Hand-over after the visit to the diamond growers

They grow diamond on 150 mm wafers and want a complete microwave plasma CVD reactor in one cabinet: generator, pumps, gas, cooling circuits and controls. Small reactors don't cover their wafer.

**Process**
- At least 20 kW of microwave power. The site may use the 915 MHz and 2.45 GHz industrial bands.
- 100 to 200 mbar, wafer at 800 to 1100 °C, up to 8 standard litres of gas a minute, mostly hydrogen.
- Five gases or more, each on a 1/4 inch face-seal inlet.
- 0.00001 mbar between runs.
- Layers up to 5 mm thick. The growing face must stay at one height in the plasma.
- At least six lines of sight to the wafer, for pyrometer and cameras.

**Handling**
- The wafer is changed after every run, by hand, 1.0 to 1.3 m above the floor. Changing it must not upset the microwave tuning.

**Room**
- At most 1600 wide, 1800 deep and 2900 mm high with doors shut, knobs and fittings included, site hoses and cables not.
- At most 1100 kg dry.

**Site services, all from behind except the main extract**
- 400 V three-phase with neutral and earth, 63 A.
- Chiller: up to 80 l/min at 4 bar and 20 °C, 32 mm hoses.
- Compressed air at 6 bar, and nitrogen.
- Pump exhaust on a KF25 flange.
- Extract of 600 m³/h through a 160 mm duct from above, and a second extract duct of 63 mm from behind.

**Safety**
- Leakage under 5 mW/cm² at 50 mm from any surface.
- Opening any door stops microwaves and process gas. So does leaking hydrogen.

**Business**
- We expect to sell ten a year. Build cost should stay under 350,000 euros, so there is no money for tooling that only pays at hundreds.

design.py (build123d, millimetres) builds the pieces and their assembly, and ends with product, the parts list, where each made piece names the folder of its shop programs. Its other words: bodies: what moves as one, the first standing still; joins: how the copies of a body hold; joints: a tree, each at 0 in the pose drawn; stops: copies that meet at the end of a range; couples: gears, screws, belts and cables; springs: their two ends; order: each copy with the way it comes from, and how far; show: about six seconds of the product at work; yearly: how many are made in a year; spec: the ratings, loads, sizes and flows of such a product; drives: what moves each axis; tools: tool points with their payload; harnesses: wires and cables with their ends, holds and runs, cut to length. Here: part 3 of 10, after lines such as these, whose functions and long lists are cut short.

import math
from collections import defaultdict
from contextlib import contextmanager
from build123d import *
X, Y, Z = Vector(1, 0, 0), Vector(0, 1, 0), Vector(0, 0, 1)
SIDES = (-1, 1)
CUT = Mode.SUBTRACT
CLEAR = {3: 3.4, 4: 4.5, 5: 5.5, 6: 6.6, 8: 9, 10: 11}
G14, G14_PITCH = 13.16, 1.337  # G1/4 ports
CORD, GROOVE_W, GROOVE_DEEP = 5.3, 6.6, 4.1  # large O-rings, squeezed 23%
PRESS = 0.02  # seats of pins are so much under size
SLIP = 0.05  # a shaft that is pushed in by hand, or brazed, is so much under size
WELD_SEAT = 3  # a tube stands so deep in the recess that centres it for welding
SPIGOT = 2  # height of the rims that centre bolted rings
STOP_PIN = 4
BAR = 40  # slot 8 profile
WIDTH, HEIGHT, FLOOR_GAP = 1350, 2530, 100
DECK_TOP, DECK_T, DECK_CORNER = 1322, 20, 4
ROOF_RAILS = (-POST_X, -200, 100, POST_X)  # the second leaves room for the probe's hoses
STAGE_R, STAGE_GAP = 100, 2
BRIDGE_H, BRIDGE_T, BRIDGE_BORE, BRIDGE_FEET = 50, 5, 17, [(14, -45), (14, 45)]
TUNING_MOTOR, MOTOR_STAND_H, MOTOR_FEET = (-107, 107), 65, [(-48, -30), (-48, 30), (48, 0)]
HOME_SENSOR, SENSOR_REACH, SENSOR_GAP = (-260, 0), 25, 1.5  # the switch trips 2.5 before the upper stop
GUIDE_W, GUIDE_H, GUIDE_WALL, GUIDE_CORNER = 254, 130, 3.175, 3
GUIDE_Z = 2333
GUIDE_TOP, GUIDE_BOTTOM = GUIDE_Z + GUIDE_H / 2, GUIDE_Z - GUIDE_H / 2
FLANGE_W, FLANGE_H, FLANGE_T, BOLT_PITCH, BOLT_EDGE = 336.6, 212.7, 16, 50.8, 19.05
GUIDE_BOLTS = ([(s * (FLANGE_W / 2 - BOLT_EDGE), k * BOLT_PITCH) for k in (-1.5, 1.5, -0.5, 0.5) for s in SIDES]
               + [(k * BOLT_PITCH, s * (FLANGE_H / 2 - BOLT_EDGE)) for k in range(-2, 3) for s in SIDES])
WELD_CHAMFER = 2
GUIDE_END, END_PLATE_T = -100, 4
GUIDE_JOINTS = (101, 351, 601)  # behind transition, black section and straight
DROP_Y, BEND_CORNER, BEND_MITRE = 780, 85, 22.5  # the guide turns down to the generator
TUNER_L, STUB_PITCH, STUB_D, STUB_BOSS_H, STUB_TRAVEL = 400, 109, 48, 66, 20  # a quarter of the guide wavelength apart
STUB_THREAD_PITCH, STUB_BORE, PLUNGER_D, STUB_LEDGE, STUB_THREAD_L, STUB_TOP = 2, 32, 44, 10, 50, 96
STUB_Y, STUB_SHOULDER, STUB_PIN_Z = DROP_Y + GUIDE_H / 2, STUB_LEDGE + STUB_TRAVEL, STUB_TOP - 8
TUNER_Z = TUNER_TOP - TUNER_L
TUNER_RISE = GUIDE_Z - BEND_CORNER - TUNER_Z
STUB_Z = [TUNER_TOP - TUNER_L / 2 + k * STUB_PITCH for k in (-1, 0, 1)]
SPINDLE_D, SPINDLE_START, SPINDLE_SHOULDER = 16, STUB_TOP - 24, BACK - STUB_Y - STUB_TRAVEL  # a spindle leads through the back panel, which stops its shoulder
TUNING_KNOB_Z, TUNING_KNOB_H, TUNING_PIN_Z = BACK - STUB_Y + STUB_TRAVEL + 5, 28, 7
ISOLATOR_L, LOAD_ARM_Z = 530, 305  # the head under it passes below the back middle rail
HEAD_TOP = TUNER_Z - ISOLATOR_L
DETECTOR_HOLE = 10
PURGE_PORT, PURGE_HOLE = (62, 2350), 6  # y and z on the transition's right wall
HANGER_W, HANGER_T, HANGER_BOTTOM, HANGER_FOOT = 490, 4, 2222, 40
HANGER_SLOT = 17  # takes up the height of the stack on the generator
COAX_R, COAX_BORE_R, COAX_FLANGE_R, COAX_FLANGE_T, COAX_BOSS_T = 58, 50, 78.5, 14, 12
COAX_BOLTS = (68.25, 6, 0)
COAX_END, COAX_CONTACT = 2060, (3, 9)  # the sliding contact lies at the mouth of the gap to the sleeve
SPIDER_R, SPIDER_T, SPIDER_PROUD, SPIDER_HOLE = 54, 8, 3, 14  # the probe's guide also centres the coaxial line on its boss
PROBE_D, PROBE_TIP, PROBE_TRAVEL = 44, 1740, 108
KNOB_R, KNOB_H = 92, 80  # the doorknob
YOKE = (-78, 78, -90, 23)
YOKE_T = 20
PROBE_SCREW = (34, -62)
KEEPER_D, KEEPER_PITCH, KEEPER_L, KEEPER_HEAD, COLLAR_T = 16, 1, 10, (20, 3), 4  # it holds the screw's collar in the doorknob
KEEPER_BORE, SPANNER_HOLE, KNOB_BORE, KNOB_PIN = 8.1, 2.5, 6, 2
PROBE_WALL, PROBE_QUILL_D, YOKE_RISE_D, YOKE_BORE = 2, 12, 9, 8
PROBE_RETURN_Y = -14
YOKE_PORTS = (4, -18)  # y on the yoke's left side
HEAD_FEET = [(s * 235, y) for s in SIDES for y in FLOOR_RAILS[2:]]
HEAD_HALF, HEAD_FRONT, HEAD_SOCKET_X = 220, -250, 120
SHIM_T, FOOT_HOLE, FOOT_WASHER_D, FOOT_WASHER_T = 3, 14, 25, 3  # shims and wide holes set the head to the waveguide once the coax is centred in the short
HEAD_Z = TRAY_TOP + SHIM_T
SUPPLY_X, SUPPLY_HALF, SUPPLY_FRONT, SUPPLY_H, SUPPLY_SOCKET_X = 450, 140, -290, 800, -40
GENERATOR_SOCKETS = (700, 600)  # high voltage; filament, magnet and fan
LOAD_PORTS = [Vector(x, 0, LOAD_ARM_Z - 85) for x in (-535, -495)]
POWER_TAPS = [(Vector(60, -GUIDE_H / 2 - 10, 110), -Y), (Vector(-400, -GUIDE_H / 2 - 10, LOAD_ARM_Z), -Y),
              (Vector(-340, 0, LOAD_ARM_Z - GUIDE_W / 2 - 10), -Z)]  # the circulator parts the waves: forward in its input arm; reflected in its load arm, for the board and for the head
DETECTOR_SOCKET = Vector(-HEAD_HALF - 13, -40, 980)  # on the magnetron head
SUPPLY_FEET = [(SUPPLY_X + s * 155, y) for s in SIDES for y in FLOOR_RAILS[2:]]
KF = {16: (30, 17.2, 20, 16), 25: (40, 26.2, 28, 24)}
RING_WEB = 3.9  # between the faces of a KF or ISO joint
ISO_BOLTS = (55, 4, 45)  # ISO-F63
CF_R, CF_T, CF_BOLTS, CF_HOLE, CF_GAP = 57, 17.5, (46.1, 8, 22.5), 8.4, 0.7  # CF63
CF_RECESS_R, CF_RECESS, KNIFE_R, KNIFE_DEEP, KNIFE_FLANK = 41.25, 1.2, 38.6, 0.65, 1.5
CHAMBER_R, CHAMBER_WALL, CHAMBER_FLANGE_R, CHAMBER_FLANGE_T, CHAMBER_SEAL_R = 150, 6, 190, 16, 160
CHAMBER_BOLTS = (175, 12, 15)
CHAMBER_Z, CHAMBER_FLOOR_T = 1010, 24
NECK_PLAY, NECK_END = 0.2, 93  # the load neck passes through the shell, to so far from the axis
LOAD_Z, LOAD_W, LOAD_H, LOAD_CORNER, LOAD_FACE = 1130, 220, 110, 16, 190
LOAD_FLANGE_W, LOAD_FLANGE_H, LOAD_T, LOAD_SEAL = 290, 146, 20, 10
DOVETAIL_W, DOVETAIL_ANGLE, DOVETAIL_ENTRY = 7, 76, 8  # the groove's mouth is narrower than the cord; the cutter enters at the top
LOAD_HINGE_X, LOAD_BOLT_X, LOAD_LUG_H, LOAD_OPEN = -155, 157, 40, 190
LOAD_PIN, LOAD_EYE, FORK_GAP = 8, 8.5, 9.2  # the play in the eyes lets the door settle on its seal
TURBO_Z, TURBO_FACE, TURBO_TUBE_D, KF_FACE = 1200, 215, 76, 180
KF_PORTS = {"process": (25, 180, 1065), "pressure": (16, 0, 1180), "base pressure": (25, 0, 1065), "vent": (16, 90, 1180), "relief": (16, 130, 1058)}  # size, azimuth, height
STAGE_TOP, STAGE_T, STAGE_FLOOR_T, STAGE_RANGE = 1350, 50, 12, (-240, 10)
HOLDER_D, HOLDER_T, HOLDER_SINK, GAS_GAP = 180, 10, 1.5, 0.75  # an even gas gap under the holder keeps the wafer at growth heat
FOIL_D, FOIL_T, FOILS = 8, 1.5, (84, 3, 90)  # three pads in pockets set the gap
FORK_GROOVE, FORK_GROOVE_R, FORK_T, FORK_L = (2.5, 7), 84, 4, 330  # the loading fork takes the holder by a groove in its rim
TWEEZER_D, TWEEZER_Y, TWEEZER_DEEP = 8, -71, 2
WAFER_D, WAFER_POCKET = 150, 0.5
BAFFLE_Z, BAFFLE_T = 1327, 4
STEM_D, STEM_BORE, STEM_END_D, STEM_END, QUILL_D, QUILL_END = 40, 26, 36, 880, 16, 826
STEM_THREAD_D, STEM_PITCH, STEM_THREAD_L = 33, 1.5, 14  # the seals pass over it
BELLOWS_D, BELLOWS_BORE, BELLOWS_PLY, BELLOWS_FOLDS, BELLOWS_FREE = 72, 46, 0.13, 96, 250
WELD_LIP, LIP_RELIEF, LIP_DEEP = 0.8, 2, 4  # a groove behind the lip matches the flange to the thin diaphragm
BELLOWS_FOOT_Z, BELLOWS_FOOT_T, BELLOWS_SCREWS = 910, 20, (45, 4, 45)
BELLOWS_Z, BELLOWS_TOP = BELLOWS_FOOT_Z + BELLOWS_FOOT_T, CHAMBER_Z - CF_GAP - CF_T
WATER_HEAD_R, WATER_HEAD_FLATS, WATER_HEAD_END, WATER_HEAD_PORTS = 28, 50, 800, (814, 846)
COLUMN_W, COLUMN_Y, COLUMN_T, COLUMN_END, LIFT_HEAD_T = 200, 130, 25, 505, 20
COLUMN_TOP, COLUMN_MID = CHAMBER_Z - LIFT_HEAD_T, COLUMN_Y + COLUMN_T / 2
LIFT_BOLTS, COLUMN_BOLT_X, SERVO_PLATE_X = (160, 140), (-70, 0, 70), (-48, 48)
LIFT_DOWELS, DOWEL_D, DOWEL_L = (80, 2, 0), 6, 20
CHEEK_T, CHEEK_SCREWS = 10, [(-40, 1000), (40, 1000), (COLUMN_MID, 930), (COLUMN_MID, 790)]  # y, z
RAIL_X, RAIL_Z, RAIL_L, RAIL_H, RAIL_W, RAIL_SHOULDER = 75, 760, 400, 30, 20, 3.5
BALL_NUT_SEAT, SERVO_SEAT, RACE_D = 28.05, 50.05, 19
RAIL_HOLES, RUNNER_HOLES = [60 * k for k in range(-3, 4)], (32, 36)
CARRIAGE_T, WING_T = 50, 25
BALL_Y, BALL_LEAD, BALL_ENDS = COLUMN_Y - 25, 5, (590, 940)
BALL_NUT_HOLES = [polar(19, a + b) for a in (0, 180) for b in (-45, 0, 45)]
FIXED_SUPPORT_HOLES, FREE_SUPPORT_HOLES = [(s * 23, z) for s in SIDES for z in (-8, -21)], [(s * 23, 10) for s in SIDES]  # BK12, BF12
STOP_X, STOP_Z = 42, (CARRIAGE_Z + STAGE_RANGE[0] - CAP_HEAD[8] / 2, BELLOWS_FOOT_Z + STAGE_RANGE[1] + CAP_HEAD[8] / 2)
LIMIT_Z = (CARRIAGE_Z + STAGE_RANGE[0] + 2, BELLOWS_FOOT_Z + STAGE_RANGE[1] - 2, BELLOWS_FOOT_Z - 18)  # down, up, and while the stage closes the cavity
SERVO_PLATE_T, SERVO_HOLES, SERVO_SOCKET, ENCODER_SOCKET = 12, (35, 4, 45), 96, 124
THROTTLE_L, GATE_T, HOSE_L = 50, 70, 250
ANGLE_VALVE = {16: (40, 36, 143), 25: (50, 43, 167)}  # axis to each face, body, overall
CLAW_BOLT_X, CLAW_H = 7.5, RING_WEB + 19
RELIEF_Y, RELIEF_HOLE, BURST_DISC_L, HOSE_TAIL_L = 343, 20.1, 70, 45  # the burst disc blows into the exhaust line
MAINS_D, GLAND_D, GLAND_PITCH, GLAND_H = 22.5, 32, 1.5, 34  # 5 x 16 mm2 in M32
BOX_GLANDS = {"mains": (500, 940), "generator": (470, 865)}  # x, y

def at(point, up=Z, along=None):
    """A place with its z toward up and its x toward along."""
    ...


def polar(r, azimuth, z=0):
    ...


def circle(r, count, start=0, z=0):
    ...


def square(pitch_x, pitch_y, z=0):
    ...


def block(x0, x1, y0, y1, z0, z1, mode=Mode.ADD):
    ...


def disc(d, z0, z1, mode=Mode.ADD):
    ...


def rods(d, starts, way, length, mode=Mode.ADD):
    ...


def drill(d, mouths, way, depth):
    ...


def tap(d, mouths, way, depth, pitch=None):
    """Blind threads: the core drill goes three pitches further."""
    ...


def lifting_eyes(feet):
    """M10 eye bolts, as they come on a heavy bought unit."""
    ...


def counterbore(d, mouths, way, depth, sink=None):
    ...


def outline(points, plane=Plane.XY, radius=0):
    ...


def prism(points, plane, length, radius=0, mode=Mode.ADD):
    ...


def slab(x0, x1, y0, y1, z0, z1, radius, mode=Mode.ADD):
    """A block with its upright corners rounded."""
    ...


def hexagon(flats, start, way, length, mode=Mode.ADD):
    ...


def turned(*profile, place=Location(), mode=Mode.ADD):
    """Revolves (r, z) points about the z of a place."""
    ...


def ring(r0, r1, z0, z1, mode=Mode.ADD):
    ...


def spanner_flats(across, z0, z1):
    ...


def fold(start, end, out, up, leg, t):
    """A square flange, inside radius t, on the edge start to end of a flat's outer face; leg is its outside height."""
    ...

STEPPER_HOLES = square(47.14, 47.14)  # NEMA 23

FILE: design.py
def make_stepper_plate():
    """Its slots tension the chain."""
    with BuildPart() as plate:
        with BuildSketch():
            RectangleRounded(124, 78, 6)
            Circle(19.25, mode=CUT)
            with Locations(*STEPPER_HOLES):
                Circle(2, mode=CUT)
            with Locations(*MOTOR_FEET):
                SlotOverall(15.5, 5.5, mode=CUT)
        extrude(amount=BRIDGE_T)
    return plate.part


def make_stepper_case():
    with BuildPart() as case:
        slab(-28.2, 28.2, -28.2, 28.2, -76, 0, 4)
        for p in square(57, 57):
            block(p.X - 9.5, p.X + 9.5, p.Y - 9.5, p.Y + 9.5, -76, -5, CUT)
        disc(38.1, 0, 1.6)
        drill(5.1, STEPPER_HOLES, -Z, 5)
        disc(8.1, -60, 2, CUT)
    return case.part


def make_stepper_shaft():
    with BuildPart() as shaft:
        disc(8, -59.9, 21)
        block(-4, 4, 3.5, 4, 5, 21, CUT)
    return shaft.part


def make_proximity_switch():
    """M12 x 1, with its lock nut; the face lies on z = 0 and looks down."""
    with BuildPart() as sensor:
        turned((0, 0), (6, 0), (6, 42), (5, 42), (5, 50), (6, 50), (6, 60), (0, 60))
        hexagon(17, (0, 0, SENSOR_REACH), Z, 4)
    return sensor.part


def make_air_fitting(stud, tube, height, tee=False):
    """Push-in; a tee has its side inlet along +x."""
    r = tube / 2 + 3.5
    with BuildPart() as fitting:
        turned((0, -7), (stud / 2, -7), (stud / 2, 0), (r, 0), (r, height), (0, height))
        if tee:
            rods(2 * r - 1, [(0, 0, 12)], X, 27)
            drill(0.55 * tube, [(0, 0, 12)], X, 27)
        disc(0.6 * tube, -7, height, CUT)
    return fitting.part


# ---- Waveguide: each piece runs along z, its broad walls face y ----

def guide(z0, z1):
    with BuildSketch(Plane.XY.offset(z0), mode=Mode.PRIVATE) as section:
        RectangleRounded(GUIDE_W, GUIDE_H, GUIDE_CORNER)
        Rectangle(GUIDE_W - 2 * GUIDE_WALL, GUIDE_H - 2 * GUIDE_WALL, mode=CUT)
    extrude(section.sketch, amount=z1 - z0)


def guide_flange(z, hole, play):
    with BuildSketch(Plane.XY.offset(z), mode=Mode.PRIVATE) as face:
        RectangleRounded(FLANGE_W, FLANGE_H, 6)
        RectangleRounded(GUIDE_W + play, GUIDE_H + play, GUIDE_CORNER + 0.2, mode=CUT)
        with Locations(*GUIDE_BOLTS):
            Circle(hole / 2, mode=CUT)
    extrude(face.sketch, amount=FLANGE_T)


def make_guide_flange(hole, face):
    """The mating face is the lower (0) or the upper (-1); the seam in its chamfer is dressed flush."""
    with BuildPart() as flange:
        guide_flange(0, hole, 0.2)
        opening = flange.faces().sort_by(Axis.Z)[face].inner_wires().sort_by(SortBy.LENGTH)[-1]
        chamfer(opening.edges(), WELD_CHAMFER)
    return flange.part


def make_tapped_flange():
    return make_guide_flange(10, 0)


def make_clear_flange():
    return make_guide_flange(CLEAR[10], -1)


def make_transition_tube():
    """z = 0 on the reactor's axis; +y is up and +x the machine's left."""
    with BuildPart() as tube:
        guide(GUIDE_END + END_PLATE_T, GUIDE_JOINTS[0])
        drill(2 * KNOB_R + 0.2, [(0, 0, 0)], Y, GUIDE_H)
        drill(2 * COAX_BORE_R, [(0, 0, 0)], -Y, GUIDE_H)
        drill(PURGE_HOLE, [(0, PURGE_PORT[1] - GUIDE_Z, PURGE_PORT[0])], -X, GUIDE_W)
    return tube.part


def make_end_plate():
    with BuildPart() as plate:
        slab(-GUIDE_W / 2, GUIDE_W / 2, -GUIDE_H / 2, GUIDE_H / 2, 0, END_PLATE_T, GUIDE_CORNER)
    return plate.part


def make_guide_tube(length):
    with BuildPart() as tube:
        guide(0, length)
    return tube.part


def make_tuner_tube():
    """It rises from the isolator to the bend."""
    with BuildPart() as tube:
        add(make_mitred_tube(TUNER_RISE, False))
        drill(STUB_D + 2, [(0, 0, z - TUNER_Z) for z in STUB_Z], Y, GUIDE_H)
    return tube.part


def make_straight_tube():
    return make_guide_tube(GUIDE_JOINTS[2] - GUIDE_JOINTS[1])


def make_black_tube():
    return make_guide_tube(GUIDE_JOINTS[1] - GUIDE_JOINTS[0])


def make_mitred_tube(length, both):
    """The short side is -y."""
    with BuildPart() as tube:
        guide(-GUIDE_H if both else 0, length + GUIDE_H)
        split(bisect_by=Plane(Pos(0, 0, length) * Rot(BEND_MITRE, 0, 0)), keep=Keep.BOTTOM)
        if both:
            split(bisect_by=Plane(Rot(-BEND_MITRE, 0, 0)), keep=Keep.TOP)
    return tube.part


def make_bend_middle():
    return make_mitred_tube(BEND_CORNER * math.sqrt(2), True)


def make_bend_leg():
    return make_mitred_tube(DROP_Y - BEND_CORNER - GUIDE_JOINTS[2], False)


def make_doorknob():
    """It matches the guide to the coaxial line; its top is z = 0."""
    bore = PROBE_D / 2 + 0.1
    with BuildPart() as knob:
        with BuildSketch(Plane.XZ):
            with BuildLine():
                Polyline((KNOB_R, -20), (KNOB_R, 0), (bore + 1, 0), (bore, -2), (bore, -KNOB_H), (KNOB_R - 60, -KNOB_H))
                RadiusArc((KNOB_R - 60, -KNOB_H), (KNOB_R, -20), -60)
            make_face()
        revolve(axis=Axis.Z)
        ring(bore - 1, PROBE_D / 2 + 3, 6 - KNOB_H, 10 - KNOB_H, CUT)  # contact spring
        drill(KEEPER_HEAD[0] + 1, [PROBE_SCREW], -Z, KEEPER_HEAD[1])
        drill(KEEPER_D, [PROBE_SCREW], -Z, KEEPER_L + 2)  # M16 x 1
        drill(KEEPER_D - KEEPER_PITCH, [PROBE_SCREW], -Z, KEEPER_L + COLLAR_T + 2 * SLIP)
    return knob.part


def make_coax_boss():
    with BuildPart() as boss:
        turned((COAX_BORE_R, SPIDER_PROUD), (SPIDER_R + 0.1, SPIDER_PROUD), (SPIDER_R + 0.1, 1), (SPIDER_R + 0.6, 0), (COAX_FLANGE_R, 0), (COAX_FLANGE_R, COAX_BOSS_T), (COAX_BORE_R, COAX_BOSS_T))
        drill(8, circle(*COAX_BOLTS), Z, COAX_BOSS_T)  # M8
    return boss.part


COAX_TOP = GUIDE_BOTTOM - COAX_BOSS_T


def make_coax_tube():
    end, seat = COAX_END - COAX_TOP, SPIDER_PROUD - SPIDER_T
    with BuildPart() as tube:
        turned((SPIDER_R, -1), (SPIDER_R + 0.5, 0), (COAX_FLANGE_R, 0), (COAX_FLANGE_R, -COAX_FLANGE_T), (COAX_R, -COAX_FLANGE_T), (COAX_R, end + 2), (COAX_R - 1, end),
               (COAX_BORE_R, end), (COAX_BORE_R, seat), (SPIDER_R, seat))
        ring(COAX_R - 3, COAX_R + 1, end + COAX_CONTACT[0], end + COAX_CONTACT[1], CUT)  # contact spring
        drill(CLEAR[8], circle(*COAX_BOLTS), -Z, COAX_FLANGE_T)
    return tube.part


def make_probe_guide():
    bore = PROBE_D / 2 + 0.4
    with BuildPart() as spider:
        turned((bore, 0), (SPIDER_R + 0.04, 0), (SPIDER_R + 0.04, SPIDER_T), (bore + 0.7, SPIDER_T), (bore, SPIDER_T - 1.5))
        drill(SPIDER_HOLE, circle(37, 6), Z, SPIDER_T)
    return spider.part


def make_probe_tube():
    """z = 0 under the yoke."""
    with BuildPart() as tube:
        ring(PROBE_D / 2 - PROBE_WALL, PROBE_D / 2, PROBE_TIP + PROBE_D / 2 - GUIDE_TOP, WELD_SEAT)
    return tube.part


def make_probe_quill():
    with BuildPart() as quill:
        ring(PROBE_QUILL_D / 2 - 1, PROBE_QUILL_D / 2, 0, GUIDE_TOP + 4 - PROBE_TIP - 40)
    return quill.part


def make_probe_tip():
    r, plug = PROBE_D / 2, PROBE_D / 2 - PROBE_WALL - SLIP
    with BuildPart() as tip:
        with BuildSketch(Plane.XZ):
            with BuildLine():
                CenterArc((0, 0), r, -90, 90)
                Polyline((r, 0), (plug, 0), (plug, 9), (plug - 1, 10), (0, 10), (0, -r))
            make_face()
        revolve(axis=Axis.Z)
    return tip.part


def make_yoke():
    """Water goes down the quill and comes back round it."""
    with BuildPart() as yoke:
        slab(*YOKE, 0, YOKE_T, 3)
        ring(PROBE_D / 2 - PROBE_WALL - SLIP, PROBE_D / 2 + SLIP, 0, WELD_SEAT, CUT)
        disc(PROBE_QUILL_D + 2 * SLIP, 0, 4, CUT)
        drill(YOKE_RISE_D, [(0, 0, 0), (0, PROBE_RETURN_Y, 0)], Z, 14)
        ports = [(YOKE[0], y, YOKE_T / 2) for y in YOKE_PORTS]
        drill(YOKE_BORE, ports, X, 2 - YOKE[0])
        tap(G14, ports, X, 10, G14_PITCH)
        drill(8, [PROBE_SCREW], Z, YOKE_T)  # M8
    return yoke.part


def make_probe_screw():
    top, collar, r = YOKE_T + PROBE_TRAVEL, -KEEPER_L - SLIP, (KNOB_BORE - SLIP) / 2
    with BuildPart() as screw:
        turned((0, collar - COLLAR_T), (7, collar - COLLAR_T), (7, collar), (4, collar), (4, top - 0.5), (3.5, top), (r, top), (r, top + 11.5), (r - 0.5, top + 12), (0, top + 12))
        drill(KNOB_PIN, [(0, -3, top + 6)], Y, 6)
    return screw.part


def make_screw_keeper():
    r, (head, high) = KEEPER_D / 2, KEEPER_HEAD
    with BuildPart() as keeper:
        turned((KEEPER_BORE / 2, -KEEPER_L), (r - 0.7, -KEEPER_L), (r, 0.7 - KEEPER_L), (r, -high - 2), (r - 0.8, -high - 2), (r - 0.8, -high), (head / 2, -high), (head / 2, 0), (KEEPER_BORE / 2, 0))
        drill(SPANNER_HOLE, circle(6.5, 2), -Z, 2)
    return keeper.part


def make_probe_knob():
    with BuildPart() as knob:
        turned((KNOB_BORE / 2, 0), (9, 0), (10, 1), (10, 11), (9, 12), (KNOB_BORE / 2, 12))
        drill(KNOB_PIN - PRESS, [(0, -10, 6)], Y, 20)
    return knob.part


def make_stub_boss():
    """The contact spring in its foot keeps the wall current out of the thread."""
    bore, r = PLUNGER_D / 2 + 0.4, STUB_D / 2
    with BuildPart() as boss:
        turned((bore, 0), (35, 0), (35, STUB_BOSS_H - 1), (34, STUB_BOSS_H), (r, STUB_BOSS_H), (r, STUB_LEDGE), (bore, STUB_LEDGE))
        ring(0, r + 0.3, STUB_LEDGE, STUB_LEDGE + 4, CUT)  # thread relief
        ring(0, PLUNGER_D / 2 + 3, 2, 6, CUT)  # contact spring
        drill(6, [(35, 0, STUB_BOSS_H - 12)], -X, 15)  # M6
    return boss.part


def make_stub():
    """A plain plunger under an M48 x 2 thread; z = 0 on the guide's outside, at mid travel."""
    r, plain, tip, crest = STUB_D / 2, PLUNGER_D / 2, -GUIDE_WALL - STUB_TRAVEL, STUB_SHOULDER + STUB_THREAD_L
    with BuildPart() as stub:
        turned((0, tip), (plain, tip), (plain, STUB_SHOULDER), (r - 1, STUB_SHOULDER), (r, STUB_SHOULDER + 1), (r, crest - 1), (r - 1, crest), (plain, crest), (plain, STUB_TOP),
               (STUB_BORE / 2, STUB_TOP), (STUB_BORE / 2, 0), (0, 0))
        fillet(stub.edges().filter_by(GeomType.CIRCLE).sort_by(Axis.Z)[0], 8)
        drill(STOP_PIN - PRESS, [(0, -r, STUB_PIN_Z)], Y, 2 * r)
    return stub.part


def make_stub_spindle():
    """Of plastic, so that it leads no microwaves out; z is the stub's."""
    plug, r, top = STUB_BORE / 2 - SLIP, SPINDLE_D / 2 - SLIP, TUNING_KNOB_Z + 18
    with BuildPart() as spindle:
        turned((0, SPINDLE_START), (plug - 1, SPINDLE_START), (plug, SPINDLE_START + 1), (plug, SPINDLE_SHOULDER), (r, SPINDLE_SHOULDER), (r, top - 1), (r - 1, top), (1.5, top), (0, top - 2.6))
        drill(STOP_PIN, [(0, -plug, z) for z in (STUB_PIN_Z, TUNING_KNOB_Z + TUNING_PIN_Z)], Y, 2 * plug)
    return spindle.part


def make_tuning_knob():
    with BuildPart() as knob:
        with BuildSketch(Plane.XY.offset(2 * TUNING_PIN_Z)):
            Circle(30)
            with PolarLocations(33, 10):
                Circle(6, mode=CUT)
        extrude(amount=TUNING_KNOB_H - 2 * TUNING_PIN_Z)
        disc(32, 0, 2 * TUNING_PIN_Z)
        disc(SPINDLE_D, 0, 20, CUT)
        drill(STOP_PIN - PRESS, [(0, -16, TUNING_PIN_Z)], Y, 32)
    return knob.part


def make_guide_boss():
    with BuildPart() as boss:
        ring(G14 / 2, 12.5, 0, 10)  # G1/4
    return boss.part


def make_power_detector():
    with BuildPart() as detector:
        turned((0, -13), (4, -13), (4, -9), (G14 / 2, -9), (G14 / 2, 0), (11, 0), (11, 45), (4.8, 45), (4.8, 58), (0, 58))
    return detector.part


def make_isolator():
    """Three-port circulator with its water load at -x; the lower face is z = 0."""
    mid = LOAD_ARM_Z
    with BuildPart() as isolator:
        block(-GUIDE_W / 2, GUIDE_W / 2, -GUIDE_H / 2, GUIDE_H / 2, 0, ISOLATOR_L)
        block(-470, 0, -GUIDE_H / 2, GUIDE_H / 2, mid - GUIDE_W / 2, mid + GUIDE_W / 2)
        block(-241, -209, -FLANGE_H / 2, FLANGE_H / 2, mid - FLANGE_W / 2, mid + FLANGE_W / 2)
        rods(240, [(-30, -115, mid)], Y, 230)  # magnets and cooled ferrite discs
        rods(110, [(-470, 0, mid)], -X, 90)  # water head
        rods(22, LOAD_PORTS, Z, 85)
        drill(8, LOAD_PORTS, Z, 21)
        for mouth, out in POWER_TAPS:
            rods(24, [mouth], -out, 10)
            drill(G14, [mouth], -out, 10)
            drill(DETECTOR_HOLE, [mouth], -out, 20)
        lifting_eyes([(-275, 0, mid + GUIDE_W / 2)])
        guide_flange(0, CLEAR[10], -2)
        guide_flange(ISOLATOR_L - FLANGE_T, 10, -2)
        w, h = GUIDE_W / 2 - GUIDE_WALL, GUIDE_H / 2 - GUIDE_WALL
        block(-w, w, -h, h, 0, ISOLATOR_L, CUT)
        block(-460, 0, -h, h, mid - w, mid + w, CUT)
    return isolator.part


def unit_ports(half, front):
    return [Vector(x - half, front - 24, 150) for x in (40, 90)]


def cabinet_unit(half, y0, y1, height, feet, hole=7):
    """A bought cabinet on two foot rails, with louvres at the back and two water ports at the front."""
    slab(-half, half, y0, y1, 30, height, 6)
    for y in sorted({y for _, y in feet}):
        block(-half, half, y - 20, y + 20, 0, 30)
        block(-half - 28, half + 28, y - 20, y + 20, 0, 5)
    drill(hole, feet, Z, 5)
    lifting_eyes([(30 - half, y0 + 40, height), (half - 30, y1 - 40, height)])
    with Locations(*[(0, y1, height - 80 - 22 * k) for k in range(10)]):
        Box(1.4 * half, 8, 10, mode=CUT)
    rods(22, unit_ports(half, y0), Y, 24)
    drill(8, unit_ports(half, y0), Y, 24)


def make_magnetron_head():
    top = HEAD_TOP - HEAD_Z
    with BuildPart() as head:
        cabinet_unit(HEAD_HALF, HEAD_FRONT, 220, top - 70, [(x, y - DROP_Y) for x, y in HEAD_FEET], FOOT_HOLE)
        rods(40, [(HEAD_SOCKET_X, HEAD_FRONT, z) for z in GENERATOR_SOCKETS], -Y, 40)
        rods(9.6, [DETECTOR_SOCKET], X, 13)  # BNC
        block(-GUIDE_W / 2, GUIDE_W / 2, -GUIDE_H / 2, GUIDE_H / 2, top - 70, top)
        guide_flange(top - FLANGE_T, 10, -2)
        block(GUIDE_WALL - GUIDE_W / 2, GUIDE_W / 2 - GUIDE_WALL, GUIDE_WALL - GUIDE_H / 2, GUIDE_H / 2 - GUIDE_WALL, top - 400, top, CUT)  # launcher
        rods(60, [(0, -GUIDE_H / 2, top - 290)], Y, 95)  # the magnetron's antenna dome
    return head.part


def make_power_supply():
    with BuildPart() as supply:
        cabinet_unit(SUPPLY_HALF, SUPPLY_FRONT, 220, SUPPLY_H, [(x - SUPPLY_X, y - DROP_Y) for x, y in SUPPLY_FEET])
        rods(40, [(SUPPLY_SOCKET_X, SUPPLY_FRONT, z) for z in GENERATOR_SOCKETS], -Y, 40)
        block(-60, 60, 40, 160, SUPPLY_H, SUPPLY_H + 50)  # mains terminal box and its gland
        rods(36, [Vector(BOX_GLANDS["generator"]) + (-SUPPLY_X, -DROP_Y, SUPPLY_H + 50)], Z, GLAND_H)
    return supply.part

def make_hanger():
    """It stands astride the guide; z = 0 is its front face, y = 0 the guide's axis."""
    top, low = HEIGHT - BAR - GUIDE_Z, HANGER_BOTTOM - GUIDE_Z
    with BuildPart() as hanger:
        block(-HANGER_W / 2, HANGER_W / 2, low, top - 2 * HANGER_T, 0, HANGER_T)
        fold((-HANGER_W / 2, top - 2 * HANGER_T), (HANGER_W / 2, top - 2 * HANGER_T), Y, Z, HANGER_FOOT, HANGER_T)
        slab(-GUIDE_W / 2 - 6, GUIDE_W / 2 + 6, low - 20, GUIDE_H / 2 + 6, 0, HANGER_T, 6, CUT)
        with BuildSketch():
            with Locations(*GUIDE_BOLTS[:4]):
                SlotOverall(HANGER_SLOT, CLEAR[10], rotation=90)
        extrude(amount=HANGER_T, mode=CUT)
        drill(CLEAR[6], [(-x, top, HANGER_FOOT - 14) for x in ROOF_RAILS[1:3]], -Y, HANGER_T)
    return hanger.part


# ---- Load chamber ----

def kf_flange(size, length, place=Location(), mode=Mode.ADD):
    """KF flange with its face on z = 0 of the place and its tube toward -z."""
    outside, recess, tube, bore = (d / 2 for d in KF[size])
    back = -3 - (outside - tube) * math.tan(math.radians(15))
    turned((bore, -2.5), (recess, -2.5), (recess, 0), (outside, 0), (outside, -3), (tube, back), (tube, -length), (bore, -length), place=place, mode=mode)


def cf_face(place):
    """CF63 recess and knife edge in a face on z = 0 of the place."""
    turned((0, 0), (CF_RECESS_R, 0), (CF_RECESS_R, -CF_RECESS), (KNIFE_R + KNIFE_FLANK, -CF_RECESS), (KNIFE_R, -KNIFE_DEEP), (KNIFE_R, -CF_RECESS), (0, -CF_RECESS), place=place, mode=CUT)


def kf_port(name):
    _, azimuth, z = KF_PORTS[name]
    return at(polar(KF_FACE, azimuth, z), polar(1, azimuth))


def load_opening(extra, z0, z1, mode=Mode.ADD):
    slab(-LOAD_W / 2 - extra, LOAD_W / 2 + extra, -LOAD_H / 2 - extra, LOAD_H / 2 + extra, z0, z1, LOAD_CORNER + extra, mode)


def make_chamber_shell():
    """z = 0 at the middle of the load port."""
    extra = CHAMBER_WALL + NECK_PLAY
    with BuildPart() as shell:
        ring(CHAMBER_R, CHAMBER_R + CHAMBER_WALL, CHAMBER_Z + CHAMBER_FLOOR_T - WELD_SEAT - LOAD_Z, DECK_TOP - CHAMBER_FLANGE_T + WELD_SEAT - LOAD_Z)
        with BuildSketch(Plane.XZ):
            RectangleRounded(LOAD_W + 2 * extra, LOAD_H + 2 * extra, LOAD_CORNER + extra)
        extrude(amount=LOAD_FACE, mode=CUT)
        drill(TURBO_TUBE_D + 0.2, [(0, 0, TURBO_Z - LOAD_Z)], -X, KF_FACE)
        for size, azimuth, z in KF_PORTS.values():
            drill(KF[size][2] + 0.2, [(0, 0, z - LOAD_Z)], polar(1, azimuth), KF_FACE)
    return shell.part


def make_chamber_flange():
    seat = CHAMBER_R + CHAMBER_WALL + 0.1
    with BuildPart() as flange:
        turned((CHAMBER_R, WELD_SEAT - CHAMBER_FLANGE_T), (seat, WELD_SEAT - CHAMBER_FLANGE_T), (seat, -CHAMBER_FLANGE_T), (CHAMBER_FLANGE_R - 1, -CHAMBER_FLANGE_T),
               (CHAMBER_FLANGE_R, 1 - CHAMBER_FLANGE_T), (CHAMBER_FLANGE_R, 0), (CHAMBER_R + 3, 0), (CHAMBER_R + 3, SPIGOT - 0.5), (CHAMBER_R + 2.5, SPIGOT), (CHAMBER_R, SPIGOT))
        ring(CHAMBER_SEAL_R - GROOVE_W / 2, CHAMBER_SEAL_R + GROOVE_W / 2, -GROOVE_DEEP, 0, CUT)
        drill(CLEAR[8], circle(*CHAMBER_BOLTS), -Z, CHAMBER_FLANGE_T)
    return flange.part


def make_chamber_floor():
    step, rim = CHAMBER_FLOOR_T - WELD_SEAT, CHAMBER_R + CHAMBER_WALL
    with BuildPart() as floor:
        turned((BELLOWS_BORE / 2, 0), (rim - 1, 0), (rim, 1), (rim, step), (CHAMBER_R - 0.1, step), (CHAMBER_R - 0.1, CHAMBER_FLOOR_T), (BELLOWS_BORE / 2, CHAMBER_FLOOR_T))
        cf_face(at((0, 0, 0), -Z))
        tap(8, circle(*CF_BOLTS) + square(*LIFT_BOLTS), Z, 15)
        drill(DOWEL_D + PRESS, circle(*LIFT_DOWELS), Z, DOWEL_L / 2 + 2)
    return floor.part


def make_kf_stub(size):
    with BuildPart() as stub:
        kf_flange(size, KF_FACE - CHAMBER_R)
    return stub.part


def make_kf16_stub():
    return make_kf_stub(16)


def make_kf25_stub():
    return make_kf_stub(25)


def make_turbo_stub():
    end = CHAMBER_R - 6 - TURBO_FACE
    with BuildPart() as stub:  # ISO-F63
        turned((35, 0), (65, 0), (65, -12), (TURBO_TUBE_D / 2, -12), (TURBO_TUBE_D / 2, end), (35, end))
        drill(CLEAR[8], circle(*ISO_BOLTS), -Z, 12)
    return stub.part


# Load port: z = 0 is the sealing face, +z outward, +y up

def make_load_neck():
    """Half of the neck, bent from plate; its inner edge follows the shell."""
    w, h, t = LOAD_W / 2, LOAD_H / 2, CHAMBER_WALL
    with BuildPart() as neck:
        load_opening(t, NECK_END - LOAD_FACE, -LOAD_T)
        load_opening(0, -LOAD_FACE, 0, CUT)
        block(-w - t, w + t, -h - t, 0, -LOAD_FACE, 0, CUT)
        with BuildSketch(Plane.XZ):
            with Locations((0, -LOAD_FACE)):
                Circle(CHAMBER_R - 2)
                Rectangle(LOAD_W - 2 * LOAD_CORNER - 2 * t, 2 * CHAMBER_R, mode=Mode.INTERSECT)
        extrude(amount=-h - t, mode=CUT)
    return neck.part


def make_load_flange():
    mouth = DOVETAIL_W / 2 - GROOVE_DEEP / math.tan(math.radians(DOVETAIL_ANGLE))
    with BuildPart() as flange:
        slab(-LOAD_FLANGE_W / 2, LOAD_FLANGE_W / 2, -LOAD_FLANGE_H / 2, LOAD_FLANGE_H / 2, -LOAD_T, 0, 12)
        load_opening(0, -LOAD_T, 0, CUT)
        with BuildSketch(mode=Mode.PRIVATE) as groove:
            RectangleRounded(LOAD_W + 2 * LOAD_SEAL, LOAD_H + 2 * LOAD_SEAL, LOAD_CORNER + LOAD_SEAL)
        path = groove.sketch.wire()
        across = Plane(origin=path @ 0, x_dir=Z.cross(path % 0), z_dir=path % 0)
        sweep(outline([(-mouth, 0), (-DOVETAIL_W / 2, -GROOVE_DEEP), (DOVETAIL_W / 2, -GROOVE_DEEP), (mouth, 0)], across), path=path, mode=CUT)
        drill(DOVETAIL_ENTRY, [(0, LOAD_H / 2 + LOAD_SEAL)], -Z, GROOVE_DEEP)
    return flange.part


def make_load_seal():
    extra = LOAD_SEAL
    with BuildPart() as seal:
        with BuildSketch(Plane.XY.offset(-GROOVE_DEEP / 2), mode=Mode.PRIVATE) as groove:
            RectangleRounded(LOAD_W + 2 * extra, LOAD_H + 2 * extra, LOAD_CORNER + extra)
        path = groove.sketch.wire()
        with BuildSketch(Plane(origin=path @ 0, z_dir=path % 0)):
            Circle(CORD / 2)
        sweep(path=path)
    return seal.part


def make_hinge_lug():
    pin = [(0, -LOAD_LUG_H / 2, LOAD_T / 2)]
    with BuildPart() as lug:
        block(-LOAD_T / 2, LOAD_T / 2, -LOAD_LUG_H / 2, LOAD_LUG_H / 2, -LOAD_T, LOAD_T / 2)
        rods(LOAD_T, pin, Y, LOAD_LUG_H)
        drill(LOAD_PIN - PRESS, pin, Y, LOAD_LUG_H)
    return lug.part


def make_bolt_fork():
    """The swing bolt's pin is the y axis."""
    with BuildPart() as fork:
        block(LOAD_FLANGE_W / 2 - LOAD_BOLT_X, 20, -16, 16, -18, 9)
        block(-20, 20, -FORK_GAP / 2, FORK_GAP / 2, -LOAD_T / 2, 9, CUT)
        drill(LOAD_PIN - PRESS, [(0, -16, 0)], Y, 32)
        drill(STOP_PIN - PRESS, [(14, -16, -6)], Y, 32)
    return fork.part


def make_load_door():
    ear, pin = LOAD_LUG_H / 2 + 20, (LOAD_HINGE_X, 0, LOAD_T / 2)
    with BuildPart() as door:
        slab(-LOAD_FLANGE_W / 2 + 5, LOAD_FLANGE_W / 2 - 5, -LOAD_FLANGE_H / 2, LOAD_FLANGE_H / 2, 0, LOAD_T, 12)
        block(LOAD_HINGE_X, LOAD_BOLT_X + 13, -ear, ear, 0, LOAD_T)
        fillet([e for e in door.edges().filter_by(Axis.Z) if abs(abs(e.center().Y) - ear) < 1 and abs(e.center().X) < LOAD_FLANGE_W / 2], 5)
        rods(LOAD_T, [Vector(pin) - Y * ear], Y, 2 * ear)
        slab(-LOAD_FLANGE_W, LOAD_HINGE_X + 15, -LOAD_LUG_H / 2 - 0.4, LOAD_LUG_H / 2, 0, LOAD_T, 4.5, CUT)
        drill(LOAD_EYE, [Vector(pin) - Y * ear], Y, 2 * ear)
        slab(LOAD_BOLT_X - 4.1, LOAD_FLANGE_W, -4.5, 4.5, 0, LOAD_T, 4.1, CUT)
    return door.part


def make_swing_bolt():
    with BuildPart() as bolt:
        rods(18, [(0, -4.5, 0)], Y, 9)
        disc(8, 0, 50)
        drill(8.1, [(0, -5, 0)], Y, 10)
    return bolt.part


def make_star_knob():
    with BuildPart() as knob:
        with BuildSketch(Plane.XY.offset(13)) as star:
            Circle(20)
            with PolarLocations(22.4, 7):
                Circle(6, mode=CUT)
            fillet(star.vertices(), 2.4)
        extrude(amount=12)
        disc(18, 0, 13)
        disc(8, 0, 25, CUT)
    return knob.part


# ---- Stage: water rises in the quill, spreads over the baffle and returns down the stem ----

def make_stage_cap():
    seat = STAGE_FLOOR_T - STAGE_T
    with BuildPart() as cap:
        turned((0, -HOLDER_SINK), (HOLDER_D / 2 + 0.6, -HOLDER_SINK), (HOLDER_D / 2 + 0.6, 0), (STAGE_R - 1.5, 0), (STAGE_R, -4), (STAGE_R, -STAGE_T),
               (STAGE_R - 8, -STAGE_T), (STAGE_R - 8, seat), (STAGE_R - 12, seat), (STAGE_R - 12, -14), (0, -14))
        drill(FOIL_D + 0.5, circle(*FOILS, -HOLDER_SINK), -Z, FOIL_T - GAS_GAP)
    return cap.part


def make_stage_floor():
    with BuildPart() as floor:
        ring(STEM_END_D / 2, STAGE_R - 8 - SLIP / 2, 0, STAGE_FLOOR_T)
    return floor.part


def make_baffle_post():
    with BuildPart() as post:
        disc(10, 0, BAFFLE_Z - STAGE_TOP + STAGE_T - STAGE_FLOOR_T)
    return post.part


def make_stage_baffle():
    with BuildPart() as baffle:
        ring(QUILL_D / 2 + SLIP, STAGE_R - 20, 0, BAFFLE_T)
    return baffle.part


def make_stage_quill():
    with BuildPart() as quill:
        ring(QUILL_D / 2 - 1, QUILL_D / 2, 0, BAFFLE_Z + BAFFLE_T - QUILL_END)
    return quill.part


def make_stage_stem():
    """z = 0 on its lower shoulder."""
    top, end, r, crest = STAGE_TOP - STAGE_T - BELLOWS_Z, STEM_END - BELLOWS_Z, (STEM_END_D - SLIP) / 2, STEM_THREAD_D / 2
    relief = end + STEM_THREAD_L
    with BuildPart() as stem:
        turned((STEM_BORE / 2, end), (crest - 1.1, end), (crest, end + 1.1), (crest, relief), (crest - 1.1, relief), (crest - 1.1, relief + 3), (r - 1, relief + 3), (r, relief + 6), (r, 0),
               (STEM_D / 2, 0), (STEM_D / 2, top), (r, top), (r, top + STAGE_FLOOR_T - 0.5), (r - 0.5, top + STAGE_FLOOR_T), (STEM_BORE / 2, top + STAGE_FLOOR_T))
    return stem.part


def make_holder():
    with BuildPart() as holder:
        disc(HOLDER_D, 0, HOLDER_T)
        fillet(holder.edges().sort_by(Axis.Z)[-1], 2)
        disc(WAFER_D + 0.8, HOLDER_T - WAFER_POCKET, HOLDER_T, CUT)  # wafer pocket 150
        ring(FORK_GROOVE_R, HOLDER_D, *FORK_GROOVE, CUT)
        drill(TWEEZER_D, [(0, TWEEZER_Y, HOLDER_T)], -Z, TWEEZER_DEEP)  # tweezers reach under the wafer's flat
    return holder.part


def make_loading_fork():
    """Its tines point to +y; the origin is the holder's middle."""
    jaw, rim = FORK_GROOVE_R + 0.5, LOAD_W / 2 - 8
    half = [(30, -FORK_L), (30, -130), (rim, -60), (rim, 50)]
    with BuildPart() as fork:
        prism(half + [(-x, y) for x, y in half[::-1]], Plane.XY, FORK_T, 10)
        disc(2 * jaw, 0, FORK_T, CUT)
        prism([(-jaw, 0), (jaw, 0), (jaw, 40), (jaw + 4, 50), (-jaw - 4, 50), (-jaw, 40)], Plane.XY, FORK_T, mode=CUT)
    return fork.part


def make_holder_foil():
    with BuildPart() as pad:
        disc(FOIL_D, 0, FOIL_T)
    return pad.part


def make_wafer():
    with BuildPart() as wafer:
        disc(WAFER_D, 0, 0.675)
        block(-30, 30, -WAFER_D / 2, -69.3, 0, 1, CUT)
    return wafer.part


def make_bellows_flange():
    with BuildPart() as flange:  # CF63
        ring(BELLOWS_BORE / 2, CF_R, -CF_T, 0)
        ring(0, BELLOWS_BORE / 2 + LIP_DEEP, WELD_LIP - CF_T, WELD_LIP + LIP_RELIEF - CF_T, CUT)
        cf_face(Location())
        drill(CF_HOLE, circle(*CF_BOLTS), -Z, CF_T)
    return flange.part


def make_bellows():
    with BuildPart() as bellows:
        ring(BELLOWS_BORE / 2, BELLOWS_D / 2, 0, BELLOWS_TOP - BELLOWS_Z)
    return bellows.part


def make_bellows_foot():
    """The last diaphragm is edge-welded to the rim of its lip."""
    r, rim, lip = STEM_END_D / 2, BELLOWS_D / 2, BELLOWS_FOOT_T - WELD_LIP
    with BuildPart() as foot:
        turned((r, 0), (52, 0), (52, lip - LIP_RELIEF), (rim - LIP_DEEP, lip - LIP_RELIEF), (rim - LIP_DEEP, lip), (rim, lip), (rim, BELLOWS_FOOT_T),
               (r + 0.5, BELLOWS_FOOT_T), (r, BELLOWS_FOOT_T - 1))
        ring(0, r + 2.3, 10, 14, CUT)  # O-ring 35.5 x 3
        tap(6, circle(*BELLOWS_SCREWS), Z, 12)
    return foot.part


def make_water_head():
    """Its top is z = 0. Screwed on, it draws the stem's shoulder down on the bellows foot."""
    low, high = (z - BELLOWS_FOOT_Z for z in WATER_HEAD_PORTS)
    end, floor, r = WATER_HEAD_END - BELLOWS_FOOT_Z, STEM_END - BELLOWS_FOOT_Z - 4, STEM_END_D / 2
    with BuildPart() as head:
        turned((0, end), (WATER_HEAD_R - 1, end), (WATER_HEAD_R, end + 1), (WATER_HEAD_R, -1), (WATER_HEAD_R - 1, 0), (r + 0.5, 0), (r, -1), (r, -STEM_THREAD_L), (0, -STEM_THREAD_L))
        ring(0, r + 2.3, -6.5, -2.5, CUT)  # O-ring 35.5 x 3
        disc(STEM_THREAD_D, floor, 0, CUT)
        disc(STEM_THREAD_D + 0.6, floor, floor + 3, CUT)  # relief
        disc(STEM_BORE, high - 7, 0, CUT)
        disc(QUILL_D + 2 * SLIP, low - 7, 0, CUT)
        spanner_flats(WATER_HEAD_FLATS, end, high + 12)
        ports = [(-WATER_HEAD_FLATS / 2, 0, z) for z in (low, high)]
        drill(G14, ports, X, 10)
        drill(round(G14 - G14_PITCH, 1), ports, X, WATER_HEAD_FLATS / 2)
    return head.part


# ---- Lift; the made pieces keep the machine's x and y ----

def make_lift_column():
    """z = 0 at its lower end."""
    face = lambda holes, z0=0: [(x, COLUMN_Y, z0 + z - COLUMN_END) for x, z in holes]
    top, rail = COLUMN_TOP + SPIGOT - COLUMN_END, RAIL_Z - COLUMN_END
    with BuildPart() as column:
        block(-COLUMN_W / 2, COLUMN_W / 2, COLUMN_Y, COLUMN_Y + COLUMN_T, 0, top)
        block(RAIL_X + RAIL_W / 2, COLUMN_W / 2, COLUMN_Y - RAIL_SHOULDER, COLUMN_Y, rail - RAIL_L / 2, rail + RAIL_L / 2)  # datum for the master rail
        tap(5, face([(s * RAIL_X, z) for s in SIDES for z in RAIL_HOLES], RAIL_Z), Y, 13)
        tap(6, face(FIXED_SUPPORT_HOLES, BALL_ENDS[0]) + face(FREE_SUPPORT_HOLES, BALL_ENDS[1]), Y, 14)
        tap(8, face([(STOP_X, z) for z in STOP_Z]), Y, 18)
        drill(12, face([(-STOP_X, z) for z in LIMIT_Z]), Y, COLUMN_T)  # M12 x 1
        tap(8, [(x, COLUMN_MID, top) for x in COLUMN_BOLT_X], -Z, 23)
        tap(6, [(x, COLUMN_MID, 0) for x in SERVO_PLATE_X], Z, 15)
        for s in SIDES:
            tap(6, [(s * COLUMN_W / 2, y, z - COLUMN_END) for y, z in CHEEK_SCREWS[2:]], -X * s, 17)
    return column.part


def make_lift_head():
    with BuildPart() as head:
        slab(-COLUMN_W / 2, COLUMN_W / 2, -90, COLUMN_Y + COLUMN_T, 0, LIFT_HEAD_T, 3)
        block(-COLUMN_W, COLUMN_W, COLUMN_Y, COLUMN_Y + COLUMN_T, 0, SPIGOT, CUT)  # the column's face bears on this edge
        disc(2 * CF_R + 6, 0, LIFT_HEAD_T, CUT)
        counterbore(8, square(*LIFT_BOLTS), Z, LIFT_HEAD_T, 6)
        drill(DOWEL_D - PRESS, circle(*LIFT_DOWELS), Z, LIFT_HEAD_T)
        counterbore(8, [(x, COLUMN_MID, LIFT_HEAD_T) for x in COLUMN_BOLT_X], -Z, LIFT_HEAD_T)
        for s in SIDES:
            tap(6, [(s * COLUMN_W / 2, y, z - COLUMN_TOP) for y, z in CHEEK_SCREWS[:2]], -X * s, 17)
    return head.part


def make_lift_cheek():
    """x is the machine's y; y = 0 at the column's top."""
    back = COLUMN_Y + COLUMN_T
    with BuildPart() as cheek:
        prism([(-60, LIFT_HEAD_T - 1), (-60, -6), (COLUMN_Y - 4, -220), (back, -220), (back, LIFT_HEAD_T - 1)], Plane.XY, CHEEK_T, 5)
        drill(CLEAR[6], [(y, z - COLUMN_TOP) for y, z in CHEEK_SCREWS], Z, CHEEK_T)
    return cheek.part


def runner_holes(y, z):
    return [(s * RAIL_X + p.X, y, z + p.Y) for s in SIDES for p in square(*RUNNER_HOLES)]


def make_carriage():
    face = COLUMN_Y - RAIL_H
    half = [(30, -54), (48, -36), (48, face - WING_T), (97, face - WING_T), (97, face), (46, face), (46, COLUMN_Y - 1.5)]
    with BuildPart() as carriage:
        prism(half + [(-x, y) for x, y in half[::-1]], Plane.XY, CARRIAGE_T)
        fillet([e for e in carriage.edges().filter_by(Axis.Z) if abs(e.center().X) < 50 and e.center().Y <= face], 6.5)
        disc(2 * WATER_HEAD_R + 2, 0, CARRIAGE_T, CUT)
        counterbore(6, circle(*BELLOWS_SCREWS), Z, CARRIAGE_T, 25)
        drill(BALL_NUT_SEAT, [(0, BALL_Y)], Z, CARRIAGE_T)
        tap(5, [p + Y * BALL_Y for p in BALL_NUT_HOLES], Z, 12)
        drill(CLEAR[5], runner_holes(face, CARRIAGE_T / 2), -Y, WING_T)
    return carriage.part


def make_servo_plate():
    with BuildPart() as plate:
        slab(-60, 60, -40, COLUMN_Y + COLUMN_T - BALL_Y, 0, SERVO_PLATE_T, 4)
        disc(SERVO_SEAT, 0, SERVO_PLATE_T, CUT)
        drill(5, circle(*SERVO_HOLES), Z, SERVO_PLATE_T)
        drill(CLEAR[6], [(x, COLUMN_MID - BALL_Y) for x in SERVO_PLATE_X], Z, SERVO_PLATE_T)
    return plate.part


def rail_section(play, length, mode=Mode.ADD):
    w = RAIL_W / 2 + play
    half = [(w, 0), (w, 6), (w - 2.5, 8.5), (w - 2.5, 11), (w, 13.5), (w, 17.5 + play)]
    prism(half + [(-x, z) for x, z in half[::-1]], Plane.XZ.offset(-length / 2), length, mode=mode)


def make_guide_rail():
    with BuildPart() as rail:
        rail_section(0, RAIL_L)
        counterbore(5, [(0, y, 17.5) for y in RAIL_HOLES], -Z, 17.5, 8.5)
    return rail.part


def make_runner():
    with BuildPart() as runner:
        block(-22, 22, -25.25, 25.25, 4.6, RAIL_H)
        block(-21.5, 21.5, -38.75, 38.75, 4.6, RAIL_H - 1)  # end caps and wipers
        rods(7, [(0, 38, 24)], Y, 12)  # grease nipple
        rail_section(0.04, 80, CUT)
        drill(5, square(*RUNNER_HOLES, RAIL_H), -Z, 6)
    return runner.part


def make_ball_screw():
    """z = 0 on the shoulder at the fixed bearing."""
    top = BALL_ENDS[1] - BALL_ENDS[0]
    with BuildPart() as screw:
        turned((0, -62), (5, -62), (5, -44), (6, -44), (6, 0), (8, 0), (8, top), (5, top), (5, top + 11), (0, top + 11))
    return screw.part


def make_ball_nut():
    with BuildPart() as nut:
        turned((8.05, -10), (24, -10), (24, 0), (14, 0), (14, 32), (8.05, 32))
        block(-24, 24, -20, 20, -10, 32, Mode.INTERSECT)
        drill(CLEAR[5], BALL_NUT_HOLES, -Z, 10)
    return nut.part


def make_screw_support(z0, z1, bore, holes):
    with BuildPart() as support:
        block(-30, 30, -10, 25, z0, z1)
        block(-17, 17, -18, 25, z0, z1)
        disc(bore, z0, z1, CUT)
        counterbore(6, [(x, -10, z) for x, z in holes], Y, 35, 12)
    return support.part


def make_coupling():
    with BuildPart() as coupling:
        turned((7, 0), (20, 0), (20, 14), (18, 14), (18, 30), (20, 30), (20, 44), (5, 44), (5, 30), (14, 30), (14, 14), (7, 14))
    return coupling.part


def make_servo_case():
    with BuildPart() as case:
        slab(-30, 30, -30, 30, -136, 0, 4)
        for p in square(60, 60):
            block(p.X - 11, p.X + 11, p.Y - 11, p.Y + 11, -136, -8, CUT)
        disc(50, 0, 3)
        rods(17, [(0, 30, -SERVO_SOCKET)], Y, 14)  # power and brake
        rods(12, [(0, 30, -ENCODER_SOCKET)], Y, 14)
        drill(CLEAR[5], circle(*SERVO_HOLES), -Z, 8)
        disc(14.1, -100, 3, CUT)
    return case.part


# ---- Pumping: each unit's first flange lies on z = 0, and the unit stands above it ----

DOWN = at((0, 0, 0), -Z)


def make_pipe(points, outside, wall, radius):
    with BuildPart() as pipe:
        with BuildLine() as path:
            FilletPolyline(*[Vector(p) - Vector(points[0]) for p in points], radius=radius)
        with BuildSketch(Plane(origin=(0, 0, 0), z_dir=Vector(points[1]) - Vector(points[0]))):
            Circle(outside / 2)
            Circle(outside / 2 - wall, mode=CUT)
        sweep(path=path.wire())
    return pipe.part


def make_gas_line():
    return make_pipe(*PIPES["Gas line"])


def make_backing_line():
    return make_pipe(*PIPES["Backing line"])


def make_exhaust_line():
    with BuildPart() as pipe:
        add(make_pipe(*PIPES["Exhaust line"]))
        drill(RELIEF_HOLE, [RELIEF_BRANCH - EXHAUST_LINE[0]], Z, KF[25][2])
    return pipe.part


def make_centring_ring(lip):
    with BuildPart() as centre:
        ring(lip / 2 - 1, lip / 2, -2, RING_WEB + 2)
        ring(lip / 2 - 1, lip / 2 + 1, 0, RING_WEB)
    return centre.part


def make_kf_clamp(size, side):
    """One half, with the hinge at -x and the wing nut at +x; the joint's middle is z = 0."""
    r, bore = KF[size][0] / 2, KF[size][2] / 2 + 2
    flank = lambda at_r: 3 + RING_WEB / 2 + (r - at_r) * math.tan(math.radians(15))
    with BuildPart() as clamp:
        disc(2 * r + 15, -8, 8)
        slab(-r - 14, r + 20, -6, 6, -8, 8, 5)
        rods(9, [(r + 14, 0, 0)], -Y, 16)
        block(r + 12.5, r + 15.5, -24, -14, -12, 12)
        turned((0, -8), (bore, -8), (bore, -flank(bore)), (r + 2, -flank(r + 2)), (r + 2, flank(r + 2)), (bore, flank(bore)), (bore, 8), (0, 8), mode=CUT)
        block(-50, 50, 0, -50 * side, -20, 20, CUT)
    return clamp.part


def make_claw():
    """For ISO-K63 on a tapped face; the flange's rim touches x = 0 from -x."""
    back = RING_WEB + 12
    with BuildPart() as claw:
        prism([(-6.5, back - 2), (-3.2, back - 2), (-3.2, back + 0.3), (0.8, back + 0.3), (0.8, 0), (15.5, 0), (15.5, CLAW_H), (-6.5, CLAW_H)], Plane.XZ.offset(-12), 24)
        drill(8.6, [(CLAW_BOLT_X, 0)], Z, CLAW_H)
    return claw.part


def make_claw_bolt():
    with BuildPart() as bolt:
        rods(8, [(CLAW_BOLT_X, 0, CLAW_H)], -Z, 35)
        hexagon(12.8, (CLAW_BOLT_X, 0, CLAW_H), Z, 5.2)
    return bolt.part


def make_gauge(size, head, height):
    with BuildPart() as gauge:
        kf_flange(size, 30, DOWN)
        disc(head, 30, height - 6)
        block(-15.5, 15.5, -6, 6, height - 6, height)  # D-sub socket
    return gauge.part


def hose_barb(z0, z1):
    turned((3.5, z0), (10, z0), (10, z1 - 22), (6, z1 - 22), *[(r, z1 - z) for z in (14, 7) for r in (6, 6.7)], (6, z1), (3.5, z1))


def make_burst_disc():
    """It opens before gas or venting nitrogen can burst the bell jar; a hose takes the gas to the exhaust."""
    with BuildPart() as holder:
        kf_flange(16, 22, DOWN)
        turned((0, 22), (17, 22), (17, 42), (15, 44), (3.5, 44), (3.5, 40), (13, 40), (13, 23), (0, 23))
        hose_barb(44, BURST_DISC_L)
    return holder.part


def make_hose_tail():
    with BuildPart() as tail:
        kf_flange(16, 20, DOWN)
        hose_barb(20, HOSE_TAIL_L)
    return tail.part


def make_throttle():
    with BuildPart() as valve:
        block(-24, 24, -24, 24, 14, THROTTLE_L - 14)
        slab(-32, 32, -135, -40, -5, THROTTLE_L + 5, 4)  # motor and controller
        block(-10, 10, -40, -24, 15, THROTTLE_L - 15)
        disc(KF[25][3], 0, THROTTLE_L, CUT)
        block(-1, 1, -13, 13, THROTTLE_L / 2 - 10, THROTTLE_L / 2 + 10)
        for place in (DOWN, Pos(0, 0, THROTTLE_L)):
            kf_flange(25, 15, place)
    return valve.part


def make_angle_valve(size):
    """Its second flange faces -y."""
    reach, body, height = ANGLE_VALVE[size]
    with BuildPart() as valve:
        disc(body, reach - 17, height - 6)
        slab(-body / 2, body / 2, -body / 2, body / 2, reach + 22, reach + 30, 3)
        disc(10, height - 6, height)  # air port
        for place in (DOWN, at((0, -reach, reach), -Y)):
            kf_flange(size, reach, place)
        disc(KF[size][3], 0, reach + 16, CUT)
        drill(KF[size][3] - 1, [(0, 0, reach)], -Y, reach)
    return valve.part


def make_vent_valve():
    with BuildPart() as valve:
        slab(-14, 14, -14, 14, 25, 50, 2)
        slab(-16, 16, -16, 34, 50, 85, 4)  # coil and plug
        rods(12, [(0, 0, 37)], -Y, 30)  # nitrogen
        kf_flange(16, 25, DOWN)
    return valve.part


def make_gate_valve():
    with BuildPart() as valve:
        disc(130, 0, GATE_T)
        block(-54, 164, -65, 65, 12, GATE_T - 12)
        block(164, 180, -65, 65, 5, GATE_T - 5)  # bonnet
        rods(54, [(180, 0, GATE_T / 2)], X, 157)
        block(-44, 154, -44, 44, 28, GATE_T - 20, CUT)
        for z, way, deep in ((0, Z, 20), (GATE_T, -Z, 20)):
            drill(70, [(0, 0, z)], way, deep)
            drill(8, circle(*ISO_BOLTS, z), way, 14)
    return valve.part
